To: Radiator design
Subject: Kick-off, bolt-on panel radiator for oil-immersed transformers

Builders of medium-sized transformers need a ready-to-bolt panel radiator that cools the oil without pumps or fans. They order it in sets of four, and we plan for 1,500 sets a year.

What it must do:
- **Heat:** each radiator sheds at least 8 kW with the oil on average 50 K above the air.
- **Tank:** it hangs only from two DN 80 valves, one above the other at 1,200 mm centres, within 2 mm. Each valve flange is 150 mm square with four M16 bolts on a 160 mm circle.
- **Oil side:** mineral oil up to 105 °C. It holds 2 bar for 20 minutes without leak or permanent set, and full vacuum for 10 minutes.
- **Service:** one vent at the top and one drain at the bottom, both G 1/2, worked with a spanner alone.
- **Mass:** no more than 300 kg dry, for the hoists on site.
- **Handling:** a single crane hook carries it upright, even full of oil. Slings must also take it off the pack, in whatever position it travels.
- **Shipping:** four radiators make one pack for a fork-lift truck. Two packs stand side by side in a container with a door opening of 2,280 mm wide by 2,260 mm high.
- **Inspection:** the buyer's inspector looks into one opening of every radiator after packing. All openings are closed for the journey, and everything needed to close them stays with the pack.
- **Surroundings:** outdoors, in ordinary industrial air.
- **Cost:** no more than €450 per radiator ex works, including its share of the packing.

Choice of processes and suppliers is open.

---

**How much surface, and what shape of bank**

The air side sets the size. I take about 7.1 W/m²K for convection and radiation together. Then 8 kW at 50 K needs 8,000 / (7.1 × 50) = 22.5 m². A panel that spans 1,200 mm centres and is 480 mm wide gives about 1.14 m² on both faces, so 20 panels are the bare minimum. I don't trust the coefficient that far: cautious sums give 23 panels only 6.5 to 8 kW. So I take 25 panels and 28.6 m², the most that two packs leave room for in the door.

The container decides width and pitch. Four upright radiators side by side would make a pack 2 m across, so they lie on their long edges, one above the other. With 520 mm panels the top rims would stand at 2,287 mm, above the 2,260 mm door. With 480 mm the whole pack is 2,139 mm high and leaves 121 mm for lifting it in. A pitch of 45 mm would cool a little more freely, but it makes the pack 1,241 mm wide, and two of those need 2,482 mm. At 40 mm the pack is 1,121 mm wide. The panels are 10 mm thick, so 30 mm of air stays between them.

**A thin panel that must not balloon**

Each panel is two pressed shells, seam welded round the rim. At 2 bar, flat sheet 480 mm wide would swell, so eight grooves are pressed down to the middle plane and spot welded to their twins. They leave nine channels and also prop the panel open under vacuum. The grooves lie 49.8 mm apart with a flat floor of about 9 mm, so the free strip between them is 40.8 mm. Beside the rim it is wider, 46.8 mm. As a flat clamped strip in 1.2 mm sheet that one sees 0.2 × 46.8² / (2 × 1.2²) = 152 MPa, about 0.65 of the 235 MPa yield of S235. The spots are not continuous, so this needs a test. Seven channels would stretch the strip to 61 mm and the same sum to 258 MPa, past yield.

Sheet of 1.5 mm would be calmer, but the shells are some 269 kg of the radiator and would gain 67 kg. That breaks the 300 kg limit. So 1.2 mm it is.

At 300,000 shells a year they are sheared from coil, pressed in one stroke and trimmed. The cost aim wants one die, so the shell is symmetric and serves as either side. The oil gap is 7.6 mm, the walls slope at 40°, and the rim keeps about 14.5 mm of flat land for the seam welder's wheels.

**Joining 25 panels to a pipe**

The valves call for DN 80, so the headers are 88.9 × 3 mm tube. I could give each panel end a stub pipe, but that means 50 extra pieces and twice the welds. Instead each panel end has a notch that sits on the tube. It stops short of the tube's axis, so the panel pushes straight on, and one fillet weld runs round the mouth. Notches and flange seats take 89.8 mm, for a tube 1 % oversize.

Oil passes through a slot 7 mm wide over each panel, with at least 370 mm² open. The slots are punched in flat strip, which is then rolled and seam welded. Cutting 300,000 slots a year in round pipe would be slower.

The full radiator weighs about 3.6 kN and its centre of mass lies 562 mm from the gasket face. If each header carries half as a plain cantilever, the moment at the flange is 1.8 kN × 0.562 m = 1,012 Nm, or 60 MPa in the tube. At the first slot it is 846 Nm on a weakened section, about 96 MPa, even with no help from the panel.

The flange is 14 mm plate, laser cut, with gasket face and tube seat turned. A 3 mm disc closes the other end. Four 8 mm rods tacked into ears on the long edges hold the pitch. The ears stand outside the rim, so the seam's land stays whole.

**Vent and drain**

A turned socket is saddled onto each header over a 24 mm hole. With a new washer the plug ends 0.8 mm short of the tube's inner wall, and after all its retightening it would stand only 0.5 mm into the bore. At 105 °C I want a seal that doesn't age, so I use a bought PTFE washer. PTFE creeps, so recess, gland and neck shut it in on all four sides. A drilling lets air out when the plug is backed off about two turns, still in its thread. About 12 mm of thread engages, between six and seven turns.

**Hooks and slings**

A lifting eye on the top header sits over the upright centre of mass. Two smaller lugs at opposite corners of the bank take shackles. If the radiator hung from these three lying down, its centre of mass would be only about 34 mm inside the triangle, and 140 N on a free corner could tip it. So the bottom header has a second lug, over its first panel, to sling by with the first and the eye; that gives about 190 mm. A two-leg sling will not hold it level.

**Covers that open and don't get lost**

Every flange gets a 5 mm steel cover and a nitrile gasket, which stays for use on the tank. The covers on the four bottom headers hang open, each on one slack M12 bolt, clear of the bore, for the inspector. Their other twelve bolts wait in holes in the pallet. Before dispatch the covers swing up and are bolted shut.

**The pack**

Seven plywood deck boards lie on two bearers, with four cross boards on top. The inner cross boards lie over the forks, so the deck boards are not bent by the stack. Two 22 mm battens separate each pair of radiators. The rods stand 8.1 mm proud of the panel edges, so facing rods still clear each other by 6 mm. A slotted galvanised angle at each of two opposite corners ties the lugs together, with foam pads to protect the paint. Two straps run under the deck boards and round the stack, over kerfed blocks that spread the pull across three rims. Fasteners, washers, nails, straps and buckles are bought.

**Order of assembly**

Spot weld and seam weld the panels. Weld flange, end cap, socket and lug to each header, then the eye to the top one and the second lug to the bottom one. Set the panels on the headers in a jig, weld round the mouths and tack the rods. Leak test, varnish inside, blast and paint outside. Then fit plugs, gaskets and covers, nail the pallet, stack with battens, bolt on the angles and strap.

**Check against the brief**

- **Heat, 8 kW:** to be tested, and at risk. The figure I designed to gives 28.6 × 7.1 × 50 = 10.2 kW, but cautious convection and radiation sums give only 7.1 to 8.7 kW. The step from 23 panels to 25 adds only 9 %, so the lower part of that range still misses the target. At 7.1 kW it takes 29 panels (25 × 8 / 7.1), too heavy and too wide. Would the buyer then put heat, mass or packing first?
- **Valve pattern:** met: 150 mm square, four 18 mm holes on 160 mm. The 2 mm on centres depends on the welding jig and is to be tested. Hanging from the valves is not fully shown: 96 MPa is below the 235 MPa yield, but leaves out the stress peaks at the slots' ends. Their fatigue under the transformer's vibration must be worked out before release.
- **2 bar and vacuum:** to be tested. The strip sum gives 152 MPa against 235 MPa, with the spots taken as a continuous line.
- **Oil at 105 °C:** the life of the nitrile gaskets is to be tested. They can be renewed with the valves shut.
- **Vent and drain:** met, G 1/2 with a 32 mm hexagon.
- **Dry mass:** to be weighed. On paper it is about 289 kg, and some 5 kg of paint makes 294. Sheet 3 % over gauge would add 8 kg more, which makes 302 and breaks the limit. So I order coil that averages no more than 1.5 % over 1.2 mm: 294 + 4 = 298 kg. The 2 kg left must also cover weld metal, the varnish inside, and tube and plate over gauge; these still have to be added up before the coil is ordered.
- **Handling:** met by calculation, lying down by the eye and the bottom header's two lugs. The limit is the 235 MPa yield. The eye sees 3,600 / (34 × 10) = 11 MPa beside its hole. On each side of the eye, half the weight bends the header: 1,800 N × 0.24 m = 432 Nm, about 49 MPa at a slot. Lying down, it needs three sling legs and the hook at least 2 m above the lugs; at 1.3 m the legs would bear on the panels' corners. Their slant also pulls each lug sideways along the header with about 150 N (28 % of 2,835 N, leaning 383 mm in 2 m): 150 × 27.6 / 833 = 5 MPa.
- **Shipping:** size met on paper, loading missed. Two packs take 2,242 mm of 2,280, and the height is 2,139 mm of 2,260. Whether the 38 mm left in width is enough for leaning stacks and a fork-lift driver is to be tried. But the bearers close the pallet's ends, so forks enter only from the 1,491 mm sides and cannot set two packs side by side through an end door. As drawn, the packs would have to be rolled in end first, so the bearers must become blocks with gaps for forks from the ends; the deck's strength and the straps' path must then be worked out anew. The pack weighs about 1,215 kg before paint. The angles are not fixed to the pallet, so it must be lashed like any load.
- **Inspection and closing:** met: the open cover hangs 61.6 − 41.5 = 20 mm clear of the bore, and all its bolts stay with the pack. The gasket has no stop, so bolt torque alone sets its squeeze; that torque has yet to be worked out.
- **Outdoors:** 120 µm of epoxy primer and top coat on blasted steel, life to be tested.
- **€450:** not costed. Steel, pressing, welding, paint, bought parts and a quarter of the packing must be priced before release. One shell die, plain carbon steel, slots punched flat and paint instead of galvanising the whole radiator all serve it.

**Short of a way in for forks**

The blocks are not yet in the model that follows. They hold up release of the pack.

design.py (build123d, millimetres) builds the pieces and their assembly, and ends with product, the parts list, where each made piece names the folder of its shop programs. Its other words: bodies: what moves as one, the first standing still; joins: how the copies of a body hold; joints: a tree, each at 0 in the pose drawn; flexible: thin and springy; order: each copy with the way it comes from, and how far; show: about six seconds of the product at work; part_of: the larger machine; in_place: wound, tied or threaded where it sits; yearly: how many are made in a year; spec: the ratings, loads, sizes and flows of such a product.

FILE: design.py
"""Panel radiators for an oil-immersed transformer: a set of four, tied together on their pallet."""
from math import atan, ceil, degrees, radians, sqrt, tan

from build123d import *
from build123d.topology import SkipClean


# Bank of panels; weld beads are left off
RADIATORS = 4
PANELS = 25
PITCH, WIDTH = 40, 480
CENTRES = 1200  # between the headers
BANK = (PANELS - 1) * PITCH
TEST_BAR = 2
COAT = 0.1  # paint on the panels' edges

# Half shell
PANEL_T = 10
SHEET = 1.2
DEPTH = PANEL_T / 2 - SHEET  # half of the oil gap
WALL_ANGLE = 40
DIE_R = 3
RIM = 16  # flat land for the seam welder's wheels
PILLOW_R = 20
CHANNELS = 9
GROOVE = 12  # floor for the spot welds
GALLERY = 50  # the grooves stop this far from the panel's end
APEX_BACK, CORNER_BACK = 10, 42  # the panel's sloping end, behind the header's axis
BANK_OUTSIDE = BANK + PANEL_T

# Header: welded tube DN 80
TUBE_D = 88.9
TUBE_WALL = 3
SEAT_D = TUBE_D + 0.2  # saddles that lie on the tube
TUBE_MAX = 89.8  # flanges and panels take a tube that is 1% over
STAND_OFF = 92  # gasket face to the first panel
SHOULDER = 4  # in the flange, for the tube's end
TUBE_FROM, TUBE_TO = SHOULDER - STAND_OFF, BANK + 30
PORT_W, PORT_ARC = 7, 66  # a punched slot into each panel: width, and degrees between the centres of its ends
CAP_D, CAP_T = 86, 3

# Radiator flange DN 80: 150 square, four holes of 18 on 160
FLANGE, FLANGE_T, FLANGE_R = 150, 14, 4
FLANGE_BORE = TUBE_D - 2 * TUBE_WALL
BOLT_CIRCLE, BOLT_HOLE = 160, 18
BOLT_SQUARE = BOLT_CIRCLE / sqrt(2)
COVER_T, COVER_HOLE, COVER_BOLT_L = 5, 13, 45
GASKET_T, GASKET_BORE = 5, 85
GASKET_HOLE = 16  # also pushes over the tank's M16 studs
GASKET_SET = 4.3  # as the bolts squeeze it
COVER_SWING = 135  # from hanging plumb on one bolt to shut, where three more bolts go in
NUT_PITCH, NUT_OFF = 1.75, 3960
BOLT_OUT = 360 * ceil(COVER_BOLT_L / NUT_PITCH)

# Drain and vent: ISO 228 G 1/2
THREAD_D, THREAD_PITCH = 20.955, 1.814
DRAIN_X = BANK - 15
VENT_X = 3.5 * PITCH  # clear of the far tie angle
SOCKET_D, SOCKET_H = 36, 20
SOCKET_FOOT, SOCKET_HOLE = 4, 24  # saddled onto the tube, so that nothing stands into the bore
SEAL_BORE, SEAL_D, SEAL_T = 21, 27.2, 2.8  # a washer of 3, as the plug squeezes it
RECESS_D, RECESS = 27.3, 4  # with the plug's gland and neck it shuts the PTFE in on all four sides
GLAND_D, GLAND_L, NECK_L = 27, 2.5, 3.5
THROAT_D, THROAT_L = 21.3, 2  # room for the neck as the plug is retightened
PLUG_AF, PLUG_HEAD, PLUG_COLLAR = 32, 19.5, 6.5
PLUG_FACE_D = 31
PLUG_SHANK, RELIEF_D, RELIEF_W, LEAD_IN = 21, 18, 3, 1.5
BLEED_D, WEEP_D = 6, 2.5  # air leaves through the slackened plug
WEEP_Z = -NECK_L - RELIEF_W / 2
PLUG_OUT = 360 * ceil((PLUG_SHANK + RECESS) / THREAD_PITCH)

# Lugs and bracing; a lying radiator is slung by the bottom header's two lugs and the lifting eye, which surround its centre of mass
LUG_X, LUG_T = BANK - 112, 10
FAR_LUG_X = LUG_T / 2  # on the top header, over the first panel
LUG_W, LUG_HOLE = 50, 14  # for the tie bolt or a 1 t shackle
EYE = 72  # from the header's axis
LIFT_X = BANK / 2 - 10  # the lifting eye, over the centre of mass of the upright radiator
LIFT_W, LIFT_HOLE, LIFT_EYE = 70, 36, 85
ROD_D, ROD_SEAT, ROD_Y = 8, 8.2, 160
EAR_W = 24  # the rods are located and tacked in ears outside the rim, so that the seam's land stays whole

ANGLE_LEG, ANGLE_T, ANGLE_ROOT = 40, 4, 5
ANGLE_ABOVE, ANGLE_BELOW = 65, 95  # past the outer bolts
SLOT_W, SLOT_L, SLOT_LINE = 11, 45, 22
PAD_T, PAD_H, PAD_R, PAD_LEG = 3, 110, 10, 50
PAD_HOLE = 20  # round a steel spacer, through which the bolt clamps
STRAP_W, STRAP_T, STRAP_Y = 32, 1, 220
BLOCK_OUT, BLOCK_IN, BLOCK_W, BLOCK_T, BLOCK_BEVEL = 15, 95, 80, 25, 6  # under the straps' upper corners
KERFS, KERF_W, KERF_DEPTH = 3, 3, 14  # three rims share a strap's pull
BUCKLE_L, BUCKLE_WIRE, BUCKLE_Z = 60, 7, 1950
TAIL = [(976, 80, 1650, 90), (976, 20, 1570, 70), (940, -20, 1500, 30), (908, -50, 1430, 0),  # the near strap's free end: x, y, z, twist
        (892, -50, 830, 0), (884, -50, 690, 0), (888, -50, 600, 0), (910, -50, 530, 0)]

# Washers: bore, outside, thickness
WASHER_12, WIDE_12 = (13, 24, 2.5), (13, 37, 3)
WASHER_10, WIDE_10 = (10.5, 20, 2), (10.5, 30, 2.5)

BATTEN_W, BATTEN_T, BATTEN_Y = 60, 22, 100
BOARD_T, BOARD_W, BOARD_Y = 25, 170, 45
FORK_Y = 285  # inner cross boards pass the forks' lift and the straps' pull straight to the panels
DECKS, DECK_W, DECK_PITCH, DECK_L = 7, 76, 149, CENTRES + 260
BEARER, BEARER_L, BEARER_Y = 90, 1100, 70
NAIL_X, NAIL_Y = 12, 10
STOW_YS = (CENTRES + 62, CENTRES + 102)  # holes that keep the bolts of the open covers

TIER = WIDTH + 2 * COAT + BATTEN_T
DECK_TOP = BEARER + BOARD_T
PALLET_H = DECK_TOP + BOARD_T
STACK_H = PALLET_H + RADIATORS * TIER - BATTEN_T
ANGLE_L = round(ANGLE_BELOW + (RADIATORS - 1) * TIER + ANGLE_ABOVE)
SEAL_Z = SOCKET_H - RECESS
BLOCK_Z = STACK_H - KERF_DEPTH
BLOCK_END = [(-BLOCK_OUT, 0), (-BLOCK_OUT, BLOCK_T - BLOCK_BEVEL), (BLOCK_BEVEL - BLOCK_OUT, BLOCK_T)]
BLOCK_SECTION = [(BLOCK_IN, 0), (BLOCK_IN, BLOCK_T), *BLOCK_END[::-1]]
ON = (Align.CENTER, Align.CENTER, Align.MIN)
UNDER = (Align.CENTER, Align.CENTER, Align.MAX)


def panel_outline(inset=0):
    apex, corner, side = CENTRES / 2 - APEX_BACK, CENTRES / 2 - CORNER_BACK, WIDTH / 2
    with BuildSketch() as outline:
        Polygon((apex, 0), (corner, side), (-corner, side), (-apex, 0), (-corner, -side), (corner, -side), align=None)
        if inset:
            offset(amount=-inset, kind=Kind.INTERSECTION)
    return outline.sketch


def pressed_form(skin):
    """A block whose top is the shell's oil side (skin = 0) or its air side (skin = SHEET)."""
    shift = skin * tan(radians(WALL_ANGLE / 2))
    channel = (WIDTH - 2 * RIM) / CHANNELS
    slope = (CORNER_BACK - APEX_BACK) / (WIDTH / 2)
    with BuildPart() as form:
        with Locations((0, 0, skin)):
            Box(CENTRES + 60, WIDTH + 80, 40, align=UNDER)
        with BuildSketch(Plane.XY.offset(skin)) as pillow:
            add(panel_outline(RIM - shift))
            fillet(pillow.vertices(), PILLOW_R + shift)
        extrude(amount=DEPTH, taper=90 - WALL_ANGLE)
        with BuildSketch(Plane.XY.offset(skin + DEPTH)):
            for k in range(1, CHANNELS):
                y = (k - CHANNELS / 2) * channel
                length = CENTRES - 2 * (APEX_BACK + slope * abs(y) + GALLERY) - GROOVE
                with Locations((0, y)):
                    SlotCenterToCenter(length, GROOVE + 2 * DEPTH / tan(radians(WALL_ANGLE)) - 2 * shift)
        extrude(amount=-DEPTH, taper=90 - WALL_ANGLE, mode=Mode.SUBTRACT)
        fillet(form.edges().group_by(Axis.Z)[-1], DIE_R + skin)
        *floors, rim = form.faces().filter_by(Plane.XY).group_by(Axis.Z)[1].sort_by(SortBy.AREA)
        fillet([edge for foot in floors + rim.inner_wires() for edge in foot.edges()], DIE_R + SHEET - skin)
    return form.part


def make_half_shell():
    with BuildPart() as shell:
        add(pressed_form(SHEET))
        with BuildSketch():
            add(panel_outline())
            with GridLocations(CENTRES + TUBE_MAX - SEAT_D, 0, 2, 1):
                Circle(TUBE_MAX / 2, mode=Mode.SUBTRACT)  # the tubes bottom in these notches, which open the panel's mouths
            with GridLocations(CENTRES - 2 * ROD_Y, WIDTH, 2, 2):
                SlotOverall(EAR_W, ROD_D)
            with GridLocations(CENTRES - 2 * ROD_Y, WIDTH + ROD_SEAT, 2, 2):
                Circle(ROD_SEAT / 2, mode=Mode.SUBTRACT)
        extrude(amount=2 * DEPTH, both=True, mode=Mode.INTERSECT)
        add(pressed_form(0), mode=Mode.SUBTRACT)
    return shell.part


def header(socket_x):
    with BuildPart() as port:
        with BuildSketch(Plane.YZ):
            Polygon((0, 0), *((TUBE_D, side * TUBE_D * tan(radians(PORT_ARC / 2))) for side in (-1, 1)), align=None)
        extrude(amount=PORT_W / 2, both=True)
        with Locations(*(Rot(X=side * PORT_ARC / 2 - 90) * Pos(Z=TUBE_D / 2) for side in (-1, 1))):
            Cylinder(PORT_W / 2, 4 * TUBE_WALL)
    with BuildPart() as tube:
        with BuildSketch(Plane.YZ.offset(TUBE_FROM)):
            Circle(TUBE_D / 2)
            Circle(TUBE_D / 2 - TUBE_WALL, mode=Mode.SUBTRACT)
        extrude(amount=TUBE_TO - TUBE_FROM)
        with Locations((BANK / 2, 0)), GridLocations(PITCH, 0, PANELS, 1):
            add(port.part, mode=Mode.SUBTRACT)
        with BuildSketch(Plane.XZ), Locations((socket_x, 0)):
            Circle(SOCKET_HOLE / 2)
        extrude(amount=TUBE_D, mode=Mode.SUBTRACT)
        split(bisect_by=Plane.ZX.offset(TUBE_D / 2 - 2 * TUBE_WALL), keep=Keep.BOTH)
    with SkipClean():  # the ported band of the wall keeps faces of its own
        return Solid.fuse(*tube.solids())


def make_bottom_header():
    return header(DRAIN_X)


def make_top_header():
    return header(VENT_X)


def flange_plate(thickness, hole, bore=0):
    with BuildPart() as plate:
        with BuildSketch():
            RectangleRounded(FLANGE, FLANGE, FLANGE_R)
            with GridLocations(BOLT_SQUARE, BOLT_SQUARE, 2, 2):
                Circle(hole / 2, mode=Mode.SUBTRACT)
            if bore:
                Circle(bore / 2, mode=Mode.SUBTRACT)
        extrude(amount=thickness)
    return plate.part


def make_flange():
    with BuildPart() as flange:
        add(flange_plate(FLANGE_T, BOLT_HOLE, FLANGE_BORE))
        Cylinder(TUBE_MAX / 2, FLANGE_T - SHOULDER, align=ON, mode=Mode.SUBTRACT)
    return flange.part


def make_gasket():
    return flange_plate(GASKET_T, GASKET_HOLE, GASKET_BORE)


def make_cover():
    return flange_plate(COVER_T, COVER_HOLE)


def make_end_cap():
    with BuildPart() as cap:
        Cylinder(CAP_D / 2, CAP_T, align=ON)
    return cap.part


def make_socket():
    with BuildPart() as socket:
        with Locations((0, 0, -SOCKET_FOOT)):
            Cylinder(SOCKET_D / 2, SOCKET_FOOT + SOCKET_H, align=ON)
        chamfer(socket.edges().sort_by(Axis.Z)[-1], 1)
        with Locations((0, 0, SOCKET_H)):
            CounterBoreHole(THREAD_D / 2, RECESS_D / 2, RECESS)
            Hole(THROAT_D / 2, RECESS + THROAT_L)
        with BuildSketch(Plane.YZ), Locations((0, -TUBE_D / 2)):
            Circle(SEAT_D / 2)
        extrude(amount=SOCKET_D, both=True, mode=Mode.SUBTRACT)
    return socket.part


def make_plug():
    face, gland, thread, relief, bleed = PLUG_FACE_D / 2, GLAND_D / 2, THREAD_D / 2, RELIEF_D / 2, BLEED_D / 2
    with BuildPart() as plug:
        with BuildSketch(Plane.XZ):
            Polygon((0, bleed * tan(radians(20))), (bleed, 0), (bleed, -PLUG_SHANK),
                    (thread - LEAD_IN, -PLUG_SHANK), (thread, LEAD_IN - PLUG_SHANK), (thread, -NECK_L - RELIEF_W),
                    (relief, -NECK_L - RELIEF_W), (relief, -NECK_L), (thread, -NECK_L), (thread, 0),
                    (gland, 0), (gland, GLAND_L), (face, GLAND_L), (face, PLUG_COLLAR), (face + 4, PLUG_COLLAR),
                    (face + 4, PLUG_HEAD - 4 * tan(radians(30))), (face, PLUG_HEAD), (0, PLUG_HEAD), align=None)
        revolve()
        with BuildSketch():
            RegularPolygon(PLUG_AF / 2, 6, major_radius=False)
        extrude(amount=PLUG_SHANK, both=True, mode=Mode.INTERSECT)
        with BuildSketch(Plane.XZ), Locations((0, WEEP_Z)):
            Circle(WEEP_D / 2)  # on the oil side of the washer
        extrude(amount=relief, mode=Mode.SUBTRACT)
    return plug.part


def eye_plate(width, hole, reach):
    with BuildPart() as plate:
        with BuildSketch():
            Rectangle(reach, width, align=(Align.MIN, Align.CENTER))
            with Locations((reach, 0)):
                Circle(width / 2)
                Circle(hole / 2, mode=Mode.SUBTRACT)
            Circle(SEAT_D / 2, mode=Mode.SUBTRACT)
        extrude(amount=LUG_T)
    return plate.part


def make_lug():
    return eye_plate(LUG_W, LUG_HOLE, EYE)


def make_lifting_eye():
    return eye_plate(LIFT_W, LIFT_HOLE, LIFT_EYE)


def make_bracing_rod():
    with BuildPart() as rod:
        with BuildSketch(Plane.YZ):
            Circle(ROD_D / 2)
        extrude(amount=BANK_OUTSIDE / 2, both=True)
    return rod.part


def make_tie_angle():
    with BuildPart() as angle:
        with BuildSketch(Plane.YZ) as section:
            Rectangle(ANGLE_LEG, ANGLE_T, align=Align.MIN)
            Rectangle(ANGLE_T, ANGLE_LEG, align=Align.MIN)
            fillet(section.vertices().sort_by_distance((ANGLE_T, ANGLE_T))[0], ANGLE_ROOT)
        extrude(amount=ANGLE_L / 2, both=True)
        with BuildSketch(), Locations((0, SLOT_LINE)), GridLocations(TIER, 0, RADIATORS, 1):
            SlotOverall(SLOT_L, SLOT_W)
        extrude(amount=ANGLE_T, mode=Mode.SUBTRACT)
    return angle.part


def make_lug_pad():
    """Foam that keeps the angle off the paint, folded round the lug and the bolt's head."""
    with BuildPart() as pad:
        with BuildSketch(Plane.XZ), Locations((LUG_W / 2 - PAD_LEG, PAD_T + PAD_R)):
            SlotCenterToCenter(2 * PAD_LEG, 2 * (PAD_R + PAD_T))
            SlotCenterToCenter(2 * PAD_LEG, 2 * PAD_R, mode=Mode.SUBTRACT)
        extrude(amount=PAD_H / 2, both=True)
        split(bisect_by=Plane.YZ.offset(LUG_W / 2 - PAD_LEG))
        with BuildSketch():
            SlotCenterPoint((-PAD_LEG, 0), (0, 0), SLOT_W)  # slides over the bolt
            Circle(PAD_HOLE / 2)
        extrude(amount=PAD_T, mode=Mode.SUBTRACT)
    return pad.part


def make_strap_block():
    with BuildPart() as block:
        with BuildSketch(Plane.XZ):
            Polygon(*BLOCK_SECTION, align=None)
            with GridLocations(PITCH, 0, KERFS, 1, align=Align.MIN):
                Rectangle(KERF_W, 2 * KERF_DEPTH, mode=Mode.SUBTRACT)
        extrude(amount=BLOCK_W / 2, both=True)
    return block.part


def make_strap():
    left = [(-PANEL_T / 2, BEARER), *((x, BLOCK_Z + z) for x, z in BLOCK_END)]
    with BuildPart() as strap:
        with BuildSketch(Plane.XZ):
            pack = Polygon(*((BANK - x, z) for x, z in left), *left[::-1], align=None)
            offset(amount=STRAP_T)
            add(pack, mode=Mode.SUBTRACT)
        extrude(amount=STRAP_W / 2, both=True)
        with Locations(BUCKLE), GridLocations(0, BUCKLE_L - BUCKLE_WIRE, 1, 2):  # a turn round each leg of the buckle
            Box(STRAP_W, BUCKLE_WIRE + 2 * STRAP_T, BUCKLE_WIRE + 2 * STRAP_T)
            Box(STRAP_W, BUCKLE_WIRE, BUCKLE_WIRE, mode=Mode.SUBTRACT)
    return strap.part


def make_buckle():
    with BuildPart() as buckle:
        with BuildSketch():
            RectangleRounded(STRAP_W + 2 * BUCKLE_WIRE, BUCKLE_L, BUCKLE_WIRE)
            Rectangle(STRAP_W, BUCKLE_L - 2 * BUCKLE_WIRE, mode=Mode.SUBTRACT)
        extrude(amount=BUCKLE_WIRE / 2, both=True)
    return buckle.part


def make_strap_tail():
    start = (Pos(Y=STRAP_Y) * BUCKLE * Pos(Y=BUCKLE_L / 2 + STRAP_T)).position
    with BuildPart() as tail:
        for x, y, z, twist in [(*start, 90), *TAIL]:
            with BuildSketch(Plane((x, y, z))):
                Rectangle(STRAP_W, STRAP_T, rotation=twist)
        loft(ruled=True)
    return tail.part


def plank(length, width, thickness):
    with BuildPart() as wood:
        Box(length, width, thickness, align=ON)
    return wood.part


def make_batten():
    return plank(BANK_OUTSIDE, BATTEN_W, BATTEN_T)


def make_cross_board():
    return plank(BANK_OUTSIDE, BOARD_W, BOARD_T)


def make_deck_board():
    with BuildPart() as board:
        add(plank(DECK_L, DECK_W, BOARD_T))
        with Locations(*((y - CENTRES / 2, 0) for y in STOW_YS)):
            Hole(COVER_HOLE / 2)
    return board.part


def make_bearer():
    return plank(BEARER_L, BEARER, BEARER)


def make_bolt(d, length, flats, head):
    with BuildPart() as bolt:
        with BuildSketch():
            RegularPolygon(flats / 2, 6, major_radius=False)
        extrude(amount=head)
        Cylinder(d / 2, length, align=UNDER)
    return bolt.part


def make_lock_nut(d, flats, hexagon, collar, height):
    with BuildPart() as nut:
        with BuildSketch():
            RegularPolygon(flats / 2, 6, major_radius=False)
            Circle(d / 2, mode=Mode.SUBTRACT)
        extrude(amount=hexagon)
        add(make_washer(d, collar, height))
    return nut.part


def make_washer(bore, d, thickness):
    with BuildPart() as washer:
        Cylinder(d / 2, thickness, align=ON)
        Hole(bore / 2)
    return washer.part


def make_nail(d, length, head):
    with BuildPart() as nail:
        with BuildSketch(Plane.XZ):
            Polygon((0, 1 - length), (d / 2, 5 - length), (d / 2, 0), (head / 2, 0), (head / 2, 1), (0, 1), align=None)
        revolve()
    return nail.part


def facing(at, way, x_dir=(0, -1, 0)):
    """The place at which a piece's z points along way."""
    return Plane(at, x_dir, way).location


LEFT, RIGHT, FRONT, BACK, UP, DOWN = (-1, 0, 0), (1, 0, 0), (0, -1, 0), (0, 1, 0), (0, 0, 1), (0, 0, -1)
LEVELS = [PALLET_H + COAT + WIDTH / 2 + k * TIER for k in range(RADIATORS)]
HEADERS = [(y, z, out) for z in LEVELS for y, out in ((0, -1), (CENTRES, 1))]  # out: the side away from the panels
PIVOTS = [(y + out * BOLT_SQUARE / 2, z - BOLT_SQUARE / 2) for y, z, out in HEADERS]
SOCKETS = [facing((DRAIN_X if out < 0 else VENT_X, y + out * TUBE_D / 2, z), (0, out, 0), RIGHT) for y, z, out in HEADERS]
COVER_X = -STAND_OFF - GASKET_SET
# The near covers hang open; the far ones are bolted shut
COVERS = [Location((COVER_X, *pivot), (0 if out < 0 else -COVER_SWING, 0, 0)) * Location((0, 0, -BOLT_CIRCLE / 2), (45, 0, 0)) * facing((0, 0, 0), LEFT)
          for pivot, (y, z, out) in zip(PIVOTS, HEADERS)]
CLOSERS = [(CENTRES + u * BOLT_SQUARE / 2, z + v * BOLT_SQUARE / 2) for z in LEVELS for u, v in ((1, 1), (-1, 1), (-1, -1))]
TIES = [Location((LUG_X, 0, 0)), Location((FAR_LUG_X, CENTRES, 0), (0, 0, 180))]  # at opposite corners
SLING_LUG = Location((-LUG_T / 2, 0, 0))  # on the bottom header, over the first panel; only for slings
TIE_BOLTS = [tie * facing((0, -EYE, z), RIGHT) for tie in TIES for z in LEVELS]
DECK_XS = [BANK / 2 + (k - DECKS // 2) * DECK_PITCH for k in range(DECKS)]
BEARER_YS, FORK_YS, STRAP_YS = ((y, CENTRES - y) for y in (BEARER_Y, FORK_Y, STRAP_Y))
NAIL_ROWS = [(0, PALLET_H), (CENTRES, PALLET_H), *((y, PALLET_H - 1) for y in FORK_YS)]  # heads sunk under the panels
# Four bolts to each cover: place and grip
COVER_BOLTS = [*((facing((FLANGE_T - STAND_OFF, y, z), RIGHT), FLANGE_T + GASKET_SET + COVER_T) for y, z in PIVOTS + CLOSERS),
               *((Location((x, y, DECK_TOP)), BOARD_T) for x in DECK_XS for y in STOW_YS)][:4 * len(COVERS)]
STRAP_LEAN = degrees(atan((BLOCK_OUT - PANEL_T / 2) / (BLOCK_Z - BEARER)))
BUCKLE = Location((BANK + PANEL_T / 2, 0, BEARER), (0, STRAP_LEAN, 0)) * facing((STRAP_T + BUCKLE_WIRE / 2, 0, BUCKLE_Z - BEARER), RIGHT)

if __name__ == "__main__":
    shell, bottom_header, top_header, rod = make_half_shell(), make_bottom_header(), make_top_header(), make_bracing_rod()
    flange, end_cap, socket, plug, lug = make_flange(), make_end_cap(), make_socket(), make_plug(), make_lug()
    gasket, cover, pad, seal = make_gasket(), make_cover(), make_lug_pad(), make_washer(SEAL_BORE, SEAL_D, SEAL_T)
    batten, cross_board, deck_board, bearer = make_batten(), make_cross_board(), make_deck_board(), make_bearer()
    bolt_12, nut_12 = make_bolt(12, COVER_BOLT_L, 18, 7.5), make_lock_nut(12, 18, 10.8, 16.9, 14.4)
    bolt_10, nut_10 = make_bolt(10, 50, 16, 6.4), make_lock_nut(10, 16, 8.4, 15, 11.4)
    washer_12, wide_12, washer_10, wide_10 = (make_washer(*size) for size in (WASHER_12, WIDE_12, WASHER_10, WIDE_10))
    long_nail, short_nail, strap = make_nail(3.1, 80, 7), make_nail(2.2, 45, 5.2), make_strap()
    lifting_eye, tie_angle, strap_block, buckle = make_lifting_eye(), make_tie_angle(), make_strap_block(), make_buckle()
    assembly = Compound(children=[
        *[facing((k * PITCH, CENTRES / 2, z), way) * shell for z in LEVELS for k in range(PANELS) for way in (LEFT, RIGHT)],  # Half shell
        *[Location((0, 0, z)) * bottom_header for z in LEVELS],  # Bottom header
        *[Location((0, CENTRES, z), (180, 0, 0)) * top_header for z in LEVELS],  # Top header
        *[facing((FLANGE_T - STAND_OFF, y, z), LEFT) * flange for y, z, out in HEADERS],  # Flange
        *[facing((TUBE_TO, y, z), RIGHT) * end_cap for y, z, out in HEADERS],  # End cap
        *[place * socket for place in SOCKETS],  # Socket
        *[place * Pos(Z=SEAL_Z) * seal for place in SOCKETS],  # Plug washer
        *[place * Pos(Z=SEAL_Z + SEAL_T) * plug for place in SOCKETS],  # Plug
        *[place * facing((0, 0, z), RIGHT) * lug for places in (TIES, [SLING_LUG]) for z in LEVELS for place in places],  # Lug
        *[facing((LIFT_X - LUG_T / 2, CENTRES, z), RIGHT, BACK) * lifting_eye for z in LEVELS],  # Lifting eye
        *[Location((BANK / 2, y, z + side * (WIDTH + ROD_SEAT) / 2)) * rod for z in LEVELS for side in (-1, 1) for y in (ROD_Y, CENTRES - ROD_Y)],  # Bracing rod
        *[place * Pos(Z=-GASKET_T) * gasket for place in COVERS],  # Gasket
        *[place * cover for place in COVERS],  # Cover
        *[place * wide_12 for place, grip in COVER_BOLTS],  # Flange washer
        *[place * Pos(Z=WIDE_12[2]) * bolt_12 for place, grip in COVER_BOLTS],  # Cover bolt
        *[place * Rot(X=180) * Pos(Z=grip) * washer_12 for place, grip in COVER_BOLTS],  # Cover washer
        *[place * Rot(X=180) * Pos(Z=grip + WASHER_12[2]) * nut_12 for place, grip in COVER_BOLTS],  # Cover nut
        *[tie * facing((-WASHER_10[2], SLOT_LINE - EYE, LEVELS[0] - ANGLE_BELOW + ANGLE_L / 2), LEFT, DOWN) * tie_angle for tie in TIES],  # Tie angle
        *[place * Pos(Z=-PAD_T) * pad for place in TIE_BOLTS],  # Lug pad
        *[place * Pos(Z=-WASHER_10[2]) * washer_10 for place in TIE_BOLTS],  # Tie spacer
        *[place * Pos(Z=LUG_T) * wide_10 for place in TIE_BOLTS],  # Lug washer
        *[place * Pos(Z=LUG_T + WIDE_10[2]) * bolt_10 for place in TIE_BOLTS],  # Tie bolt
        *[place * Rot(X=180) * Pos(Z=ANGLE_T + WASHER_10[2]) * washer_10 for place in TIE_BOLTS],  # Tie washer
        *[place * Rot(X=180) * Pos(Z=ANGLE_T + 2 * WASHER_10[2]) * nut_10 for place in TIE_BOLTS],  # Tie nut
        *[Location((BANK / 2, y, z + WIDTH / 2 + COAT)) * batten for z in LEVELS[:-1] for y in (BATTEN_Y, CENTRES - BATTEN_Y)],  # Batten
        *[Location(((TUBE_FROM + TUBE_TO) / 2, y, 0)) * bearer for y in BEARER_YS],  # Bearer
        *[Location((x, CENTRES / 2, BEARER), (0, 0, 90)) * deck_board for x in DECK_XS],  # Deck board
        *[Location((BANK / 2, y, DECK_TOP)) * cross_board for y in (BOARD_Y, CENTRES - BOARD_Y, *FORK_YS)],  # Cross board
        *[Location((x + side * NAIL_X, y - side * NAIL_Y, DECK_TOP - 1)) * long_nail for y in BEARER_YS for x in DECK_XS for side in (-1, 1)],  # Long nail
        *[Location((x + side * NAIL_X, y - side * NAIL_Y, z)) * short_nail for y, z in NAIL_ROWS for x in DECK_XS for side in (-1, 1)],  # Short nail
        *[Location((x, y, BLOCK_Z), (0, 0, turn)) * strap_block for y in STRAP_YS for x, turn in ((0, 0), (BANK, 180))],  # Strap block
        *[Location((0, y, 0)) * strap for y in STRAP_YS],  # Strap
        *[Location((0, y, 0)) * BUCKLE * buckle for y in STRAP_YS],  # Buckle
        Location() * make_strap_tail(),  # Strap tail-1
    ])


def copies(piece, count, lot=0):
    """The names of the lot-th run of count copies."""
    return [f"{piece}-{lot * count + k + 1}" for k in range(count)]


def put(names, way, travel):
    return {"put": names, "from": way, "travel": travel}


def bolt_up(numbers, head_side, nut_side, *between):
    """The steps that fit these cover bolts with their washers and nuts."""
    first, last = ([put([f"{piece}-{k}" for k in numbers], way, 50) for piece in pieces] for way, pieces in (
        (head_side, ("Flange washer", "Cover bolt")), (nut_side, (*between, "Cover washer", "Cover nut"))))
    return first + last


bodies, joins, joints, stacking = {"stack": []}, [], [], []
for r in range(RADIATORS):
    shells, rods = copies("Half shell", 2 * PANELS, r), copies("Bracing rod", 4, r)
    panels = list(zip(shells[::2], shells[1::2]))
    joins += [[a, b, "weld"] for a, b in panels]  # seam welded rims, spot welded grooves
    joins += [[rod_copy, rim, "weld"] for a, b in panels for rod_copy, rim in zip(rods, (a, b, b, a))]  # each MAG tack takes both shells' rims
    pipes, fitting = [], []
    for n, tube, valve in ((2 * r + 1, f"Bottom header-{r + 1}", f"drain {r + 1}"), (2 * r + 2, f"Top header-{r + 1}", f"vent {r + 1}")):
        out = HEADERS[n - 1][2]
        outward, pivot = (0, out, 0), (COVER_X, *PIVOTS[n - 1])
        saddled, unbolted = [f"Socket-{n}", f"Lug-{n}"], {f"nut {n}": 360}
        if out < 0:
            saddled.append(f"Lug-{len(HEADERS) + r + 1}")  # the one for slings
        fitting += [put([f"Plug washer-{n}"], outward, 50), put([f"Plug-{n}"], outward, 50), *bolt_up([n], RIGHT, LEFT, "Gasket", "Cover")]
        if out > 0:
            saddled.append(f"Lifting eye-{r + 1}")
            for k, hole in enumerate(CLOSERS[3 * r:3 * r + 3], len(PIVOTS) + 3 * r + 1):  # these come out before the cover swings
                bolt, nut, at = f"bolt {k}", f"nut {k}", (COVER_X, *hole)
                bodies |= {bolt: [f"Cover bolt-{k}"], nut: [f"Cover nut-{k}"]}
                unbolted[bolt] = BOLT_OUT
                joints += [{"name": nut, "type": "hinge", "on": "stack", "moves": nut, "at": at, "axis": RIGHT},
                           {"name": bolt, "type": "screw", "on": nut, "moves": bolt, "at": at, "axis": RIGHT,
                            "pitch": NUT_PITCH, "range": [0, BOLT_OUT], "comes_out": True}]
                fitting += bolt_up([k], RIGHT, LEFT)
        joins += [[piece, tube, "weld"] for piece in (*shells, f"Flange-{n}", f"End cap-{n}", *saddled)]  # MAG fillets all round
        bodies |= {valve: [f"Plug-{n}"], f"bolt {n}": [f"Cover bolt-{n}"], f"nut {n}": [f"Cover nut-{n}"],
                   f"gasket {n}": [f"Gasket-{n}"], f"cover {n}": [f"Cover-{n}"]}
        joints += [
            {"name": valve, "type": "screw", "on": "stack", "moves": valve, "at": SOCKETS[n - 1].position, "axis": outward,
             "pitch": THREAD_PITCH, "range": [0, PLUG_OUT], "comes_out": True},
            {"name": f"bolt {n}", "type": "hinge", "on": "stack", "moves": f"bolt {n}", "at": pivot, "axis": LEFT},  # only with its nut slack
            {"name": f"nut {n}", "type": "screw", "on": f"bolt {n}", "moves": f"nut {n}", "at": pivot, "axis": LEFT,
             "pitch": NUT_PITCH, "range": [0, NUT_OFF], "comes_out": True},
            {"name": f"gasket {n}", "type": "hinge", "on": "stack", "moves": f"gasket {n}", "at": pivot, "axis": [-out, 0, 0],
             "after": unbolted, "holds_by": [f"Gasket-{n}", f"Flange-{n}"]},
            {"name": f"cover {n}", "type": "hinge", "on": "stack", "moves": f"cover {n}", "at": pivot, "axis": [-out, 0, 0],
             "after": unbolted, "holds_by": [f"Cover washer-{n}", f"Cover-{n}"]}]
        pipes.append({"group": f"header {n}", "steps": [
            {"put": [tube]}, put([f"Flange-{n}"], LEFT, 30), put([f"End cap-{n}"], RIGHT, 20), put(saddled, outward, 30)]})
    if r:
        stacking.append(put(copies("Batten", 2, r - 1), UP, 50))
        # A batten lies on all the panels below it, and each radiator rests on two battens or on the cross boards
        joins += [[batten_copy, below, "rests"] for batten_copy in copies("Batten", 2, r - 1) for below in copies("Half shell", 2 * PANELS, r - 1)[::2 * PANELS - 1]]
    stacking += [{"group": f"radiator {r + 1}", "steps": [
        *[{"group": f"panel {r * PANELS + k + 1}", "steps": [{"put": [a]}, put([b], RIGHT, 20)]} for k, (a, b) in enumerate(panels)],
        *pipes, {"put": [f"@header {2 * r + 1}"]},
        *[put([f"@panel {r * PANELS + k + 1}"], BACK, 60) for k in range(PANELS)],
        put([f"@header {2 * r + 2}"], BACK, 100), put(rods[:2], DOWN, 20), put(rods[2:], UP, 20),
        *fitting]},  # after the leak test and the coats
        put([f"@radiator {r + 1}"], UP, 100)]
# A strap runs round the whole stack and under all the deck boards
for k, band in enumerate(copies("Strap", 2)):
    blocks = copies("Strap block", 2, k)
    joins += [[band, held, "tie"] for held in (*blocks, f"Buckle-{k + 1}", "Deck board-1", f"Deck board-{DECKS}")]
    joins += [[block_copy, rim, "rests"] for block_copy, rims in zip(blocks, (shells[::2], shells[::-2])) for rim in rims[:KERFS]]

RED = "#8a3328 paint"
DRAINS = [f"drain {r + 1}" for r in range(RADIATORS)]
FRONT_NUTS = [f"nut {2 * r + 1}" for r in range(RADIATORS)]
FRONT_COVERS = [f"{leaf} {2 * r + 1}" for r in range(RADIATORS) for leaf in ("gasket", "cover")]

product = {
    "name": "Transformer panel radiators, set of four on a pallet",
    "yearly": 1500,
    "pieces": {
        "Half shell": {"folder": "half_shell", "material": "mild steel S235", "finish": RED},
        "Bottom header": {"folder": "bottom_header", "material": "mild steel S235", "finish": RED},
        "Top header": {"folder": "top_header", "material": "mild steel S235", "finish": RED},
        "Flange": {"folder": "flange", "material": "mild steel S235", "finish": RED},
        "End cap": {"folder": "end_cap", "material": "steel DC01", "finish": RED},
        "Socket": {"folder": "plug_socket", "material": "mild steel S235", "finish": RED,
                   "threads": [{"male": False, "d": THREAD_D, "pitch": THREAD_PITCH, "from": [0, 0, SEAL_Z - THROAT_L], "to": [0, 0, 0]}]},
        "Plug": {"folder": "plug", "material": "free-cutting steel 11SMnPb30", "finish": "zinc steel",
                 "threads": [{"male": True, "d": THREAD_D, "pitch": THREAD_PITCH, "from": [0, 0, -NECK_L - RELIEF_W], "to": [0, 0, -PLUG_SHANK]}]},
        "Lug": {"folder": "lug", "material": "mild steel S235", "finish": RED},
        "Lifting eye": {"folder": "lifting_eye", "material": "mild steel S235", "finish": RED},
        "Bracing rod": {"folder": "bracing_rod", "material": "mild steel S235", "finish": RED},
        "Gasket": {"folder": "gasket", "material": "rubber NBR", "finish": "black rubber"},
        "Cover": {"folder": "cover", "material": "mild steel S235", "finish": RED},
        "Tie angle": {"folder": "tie_angle", "material": "mild steel S235", "finish": "zinc steel"},  # hot-dip galvanised
        "Lug pad": {"folder": "lug_pad", "material": "foam", "finish": "white plastic"},  # polyethylene foam
        "Batten": {"folder": "batten", "material": "plywood", "finish": "plywood"},
        "Strap block": {"folder": "strap_block", "material": "plywood", "finish": "plywood"},
        "Cross board": {"folder": "cross_board", "material": "plywood", "finish": "plywood"},
        "Deck board": {"folder": "deck_board", "material": "plywood", "finish": "plywood"},
        "Bearer": {"folder": "bearer", "material": "pine", "finish": "pine"},
        "Plug washer": {"bought": "PTFE sealing washer for G 1/2, 21.2 x 27 x 3", "material": "PTFE", "finish": "white plastic", "grams": 1.4},
        "Cover bolt": {"bought": "ISO4017 M12x45"},
        "Cover nut": {"bought": "ISO7040 M12"},
        "Cover washer": {"bought": "ISO7089 M12"},
        "Flange washer": {"bought": "large or penny washer ISO7093 M12, 37 x 3, zinc steel", "material": "mild steel", "finish": "zinc steel", "grams": 22},
        "Tie bolt": {"bought": "ISO4017 M10x50"},
        "Tie nut": {"bought": "ISO7040 M10"},
        "Tie washer": {"bought": "ISO7089 M10"},
        "Tie spacer": {"bought": "ISO7089 M10"},
        "Lug washer": {"bought": "large or penny washer ISO7093 M10, 30 x 2.5, zinc steel", "material": "mild steel", "finish": "zinc steel", "grams": 12},
        "Long nail": {"bought": "nail 3.1 x 80, flat head 7, steel", "material": "mild steel wire", "finish": "bright steel", "grams": 4.8},
        "Short nail": {"bought": "nail 2.2 x 45, flat head 5.2, steel", "material": "mild steel wire", "finish": "bright steel", "grams": 1.4},
        "Strap": {"bought": "woven polyester strapping band 32 x 1", "material": "fabric", "flexible": True, "finish": "#ff7a1a plastic", "grams": 175},
        "Strap tail": {"bought": "woven polyester strapping band 32 x 1", "material": "fabric", "flexible": True, "finish": "#ff7a1a plastic", "grams": 45},
        "Buckle": {"bought": "wire strapping buckle for 32 band, wire 7, galvanised", "material": "mild steel wire", "finish": "zinc steel", "grams": 70},
    },
    "bodies": bodies,
    "joins": joins,
    "joints": joints,
    "order": [
        {"put": copies("Bearer", 2)}, put(copies("Deck board", DECKS), UP, 50), put(copies("Long nail", 4 * DECKS), UP, 90),
        put(copies("Cross board", 4), UP, 50), put(copies("Short nail", 8 * DECKS), UP, 50),
        *bolt_up(range(len(PIVOTS + CLOSERS) + 1, len(COVER_BOLTS) + 1), UP, DOWN),
        *stacking,
        *[step for k, (head_side, nut_side, outward) in enumerate(((RIGHT, LEFT, FRONT), (LEFT, RIGHT, BACK))) for step in (
            put(copies("Lug washer", RADIATORS, k), head_side, 20), put(copies("Tie bolt", RADIATORS, k), head_side, 55),
            put(copies("Lug pad", RADIATORS, k), outward, 70), put(copies("Tie spacer", RADIATORS, k), nut_side, 50),
            put([f"Tie angle-{k + 1}"], nut_side, 50),
            put(copies("Tie washer", RADIATORS, k), nut_side, 50), put(copies("Tie nut", RADIATORS, k), nut_side, 50))],
        put(copies("Strap block", 4), UP, 30), {"put": [*copies("Strap", 2), "Strap tail-1"], "in_place": "tied"},
        {"put": copies("Buckle", 2), "in_place": "threaded"}],
    "show": [
        {"move": dict.fromkeys(DRAINS, PLUG_OUT), "seconds": 1.5}, {"move": dict.fromkeys(DRAINS, 0), "seconds": 1.5},
        {"move": dict.fromkeys(FRONT_NUTS, 360), "seconds": 0.5}, {"move": dict.fromkeys(FRONT_COVERS, COVER_SWING), "seconds": 2},
        {"move": dict.fromkeys(FRONT_NUTS, 0), "seconds": 0.5}],
    "part_of": "oil-immersed transformer",
    "spec": {
        "mates": [["Flange-1", "radiator"], ["Flange-2", "radiator"], ["Socket-1", "G1/2"], ["Socket-2", "G1/2"]],
        "cooling": "ONAN", "watts_lost": 10200,
        "size": [1121, 1491, 2139], "grams": 1215000,
        "flows": [{"of": "mineral oil", "bar": TEST_BAR, "in": [TUBE_FROM, CENTRES, LEVELS[0]], "out": [TUBE_FROM, 0, LEVELS[0]], "bore": 6}],  # in each panel
        "loads": [{"in": "Half shell-1", "bar": TEST_BAR}, {"in": "Bottom header-1", "bar": TEST_BAR},
                  *({"on": eye, "newtons": 3600, "way": BACK} for eye in ("Lifting eye-1", "Lug-2"))],  # one radiator, hoisted full of oil
    },
}
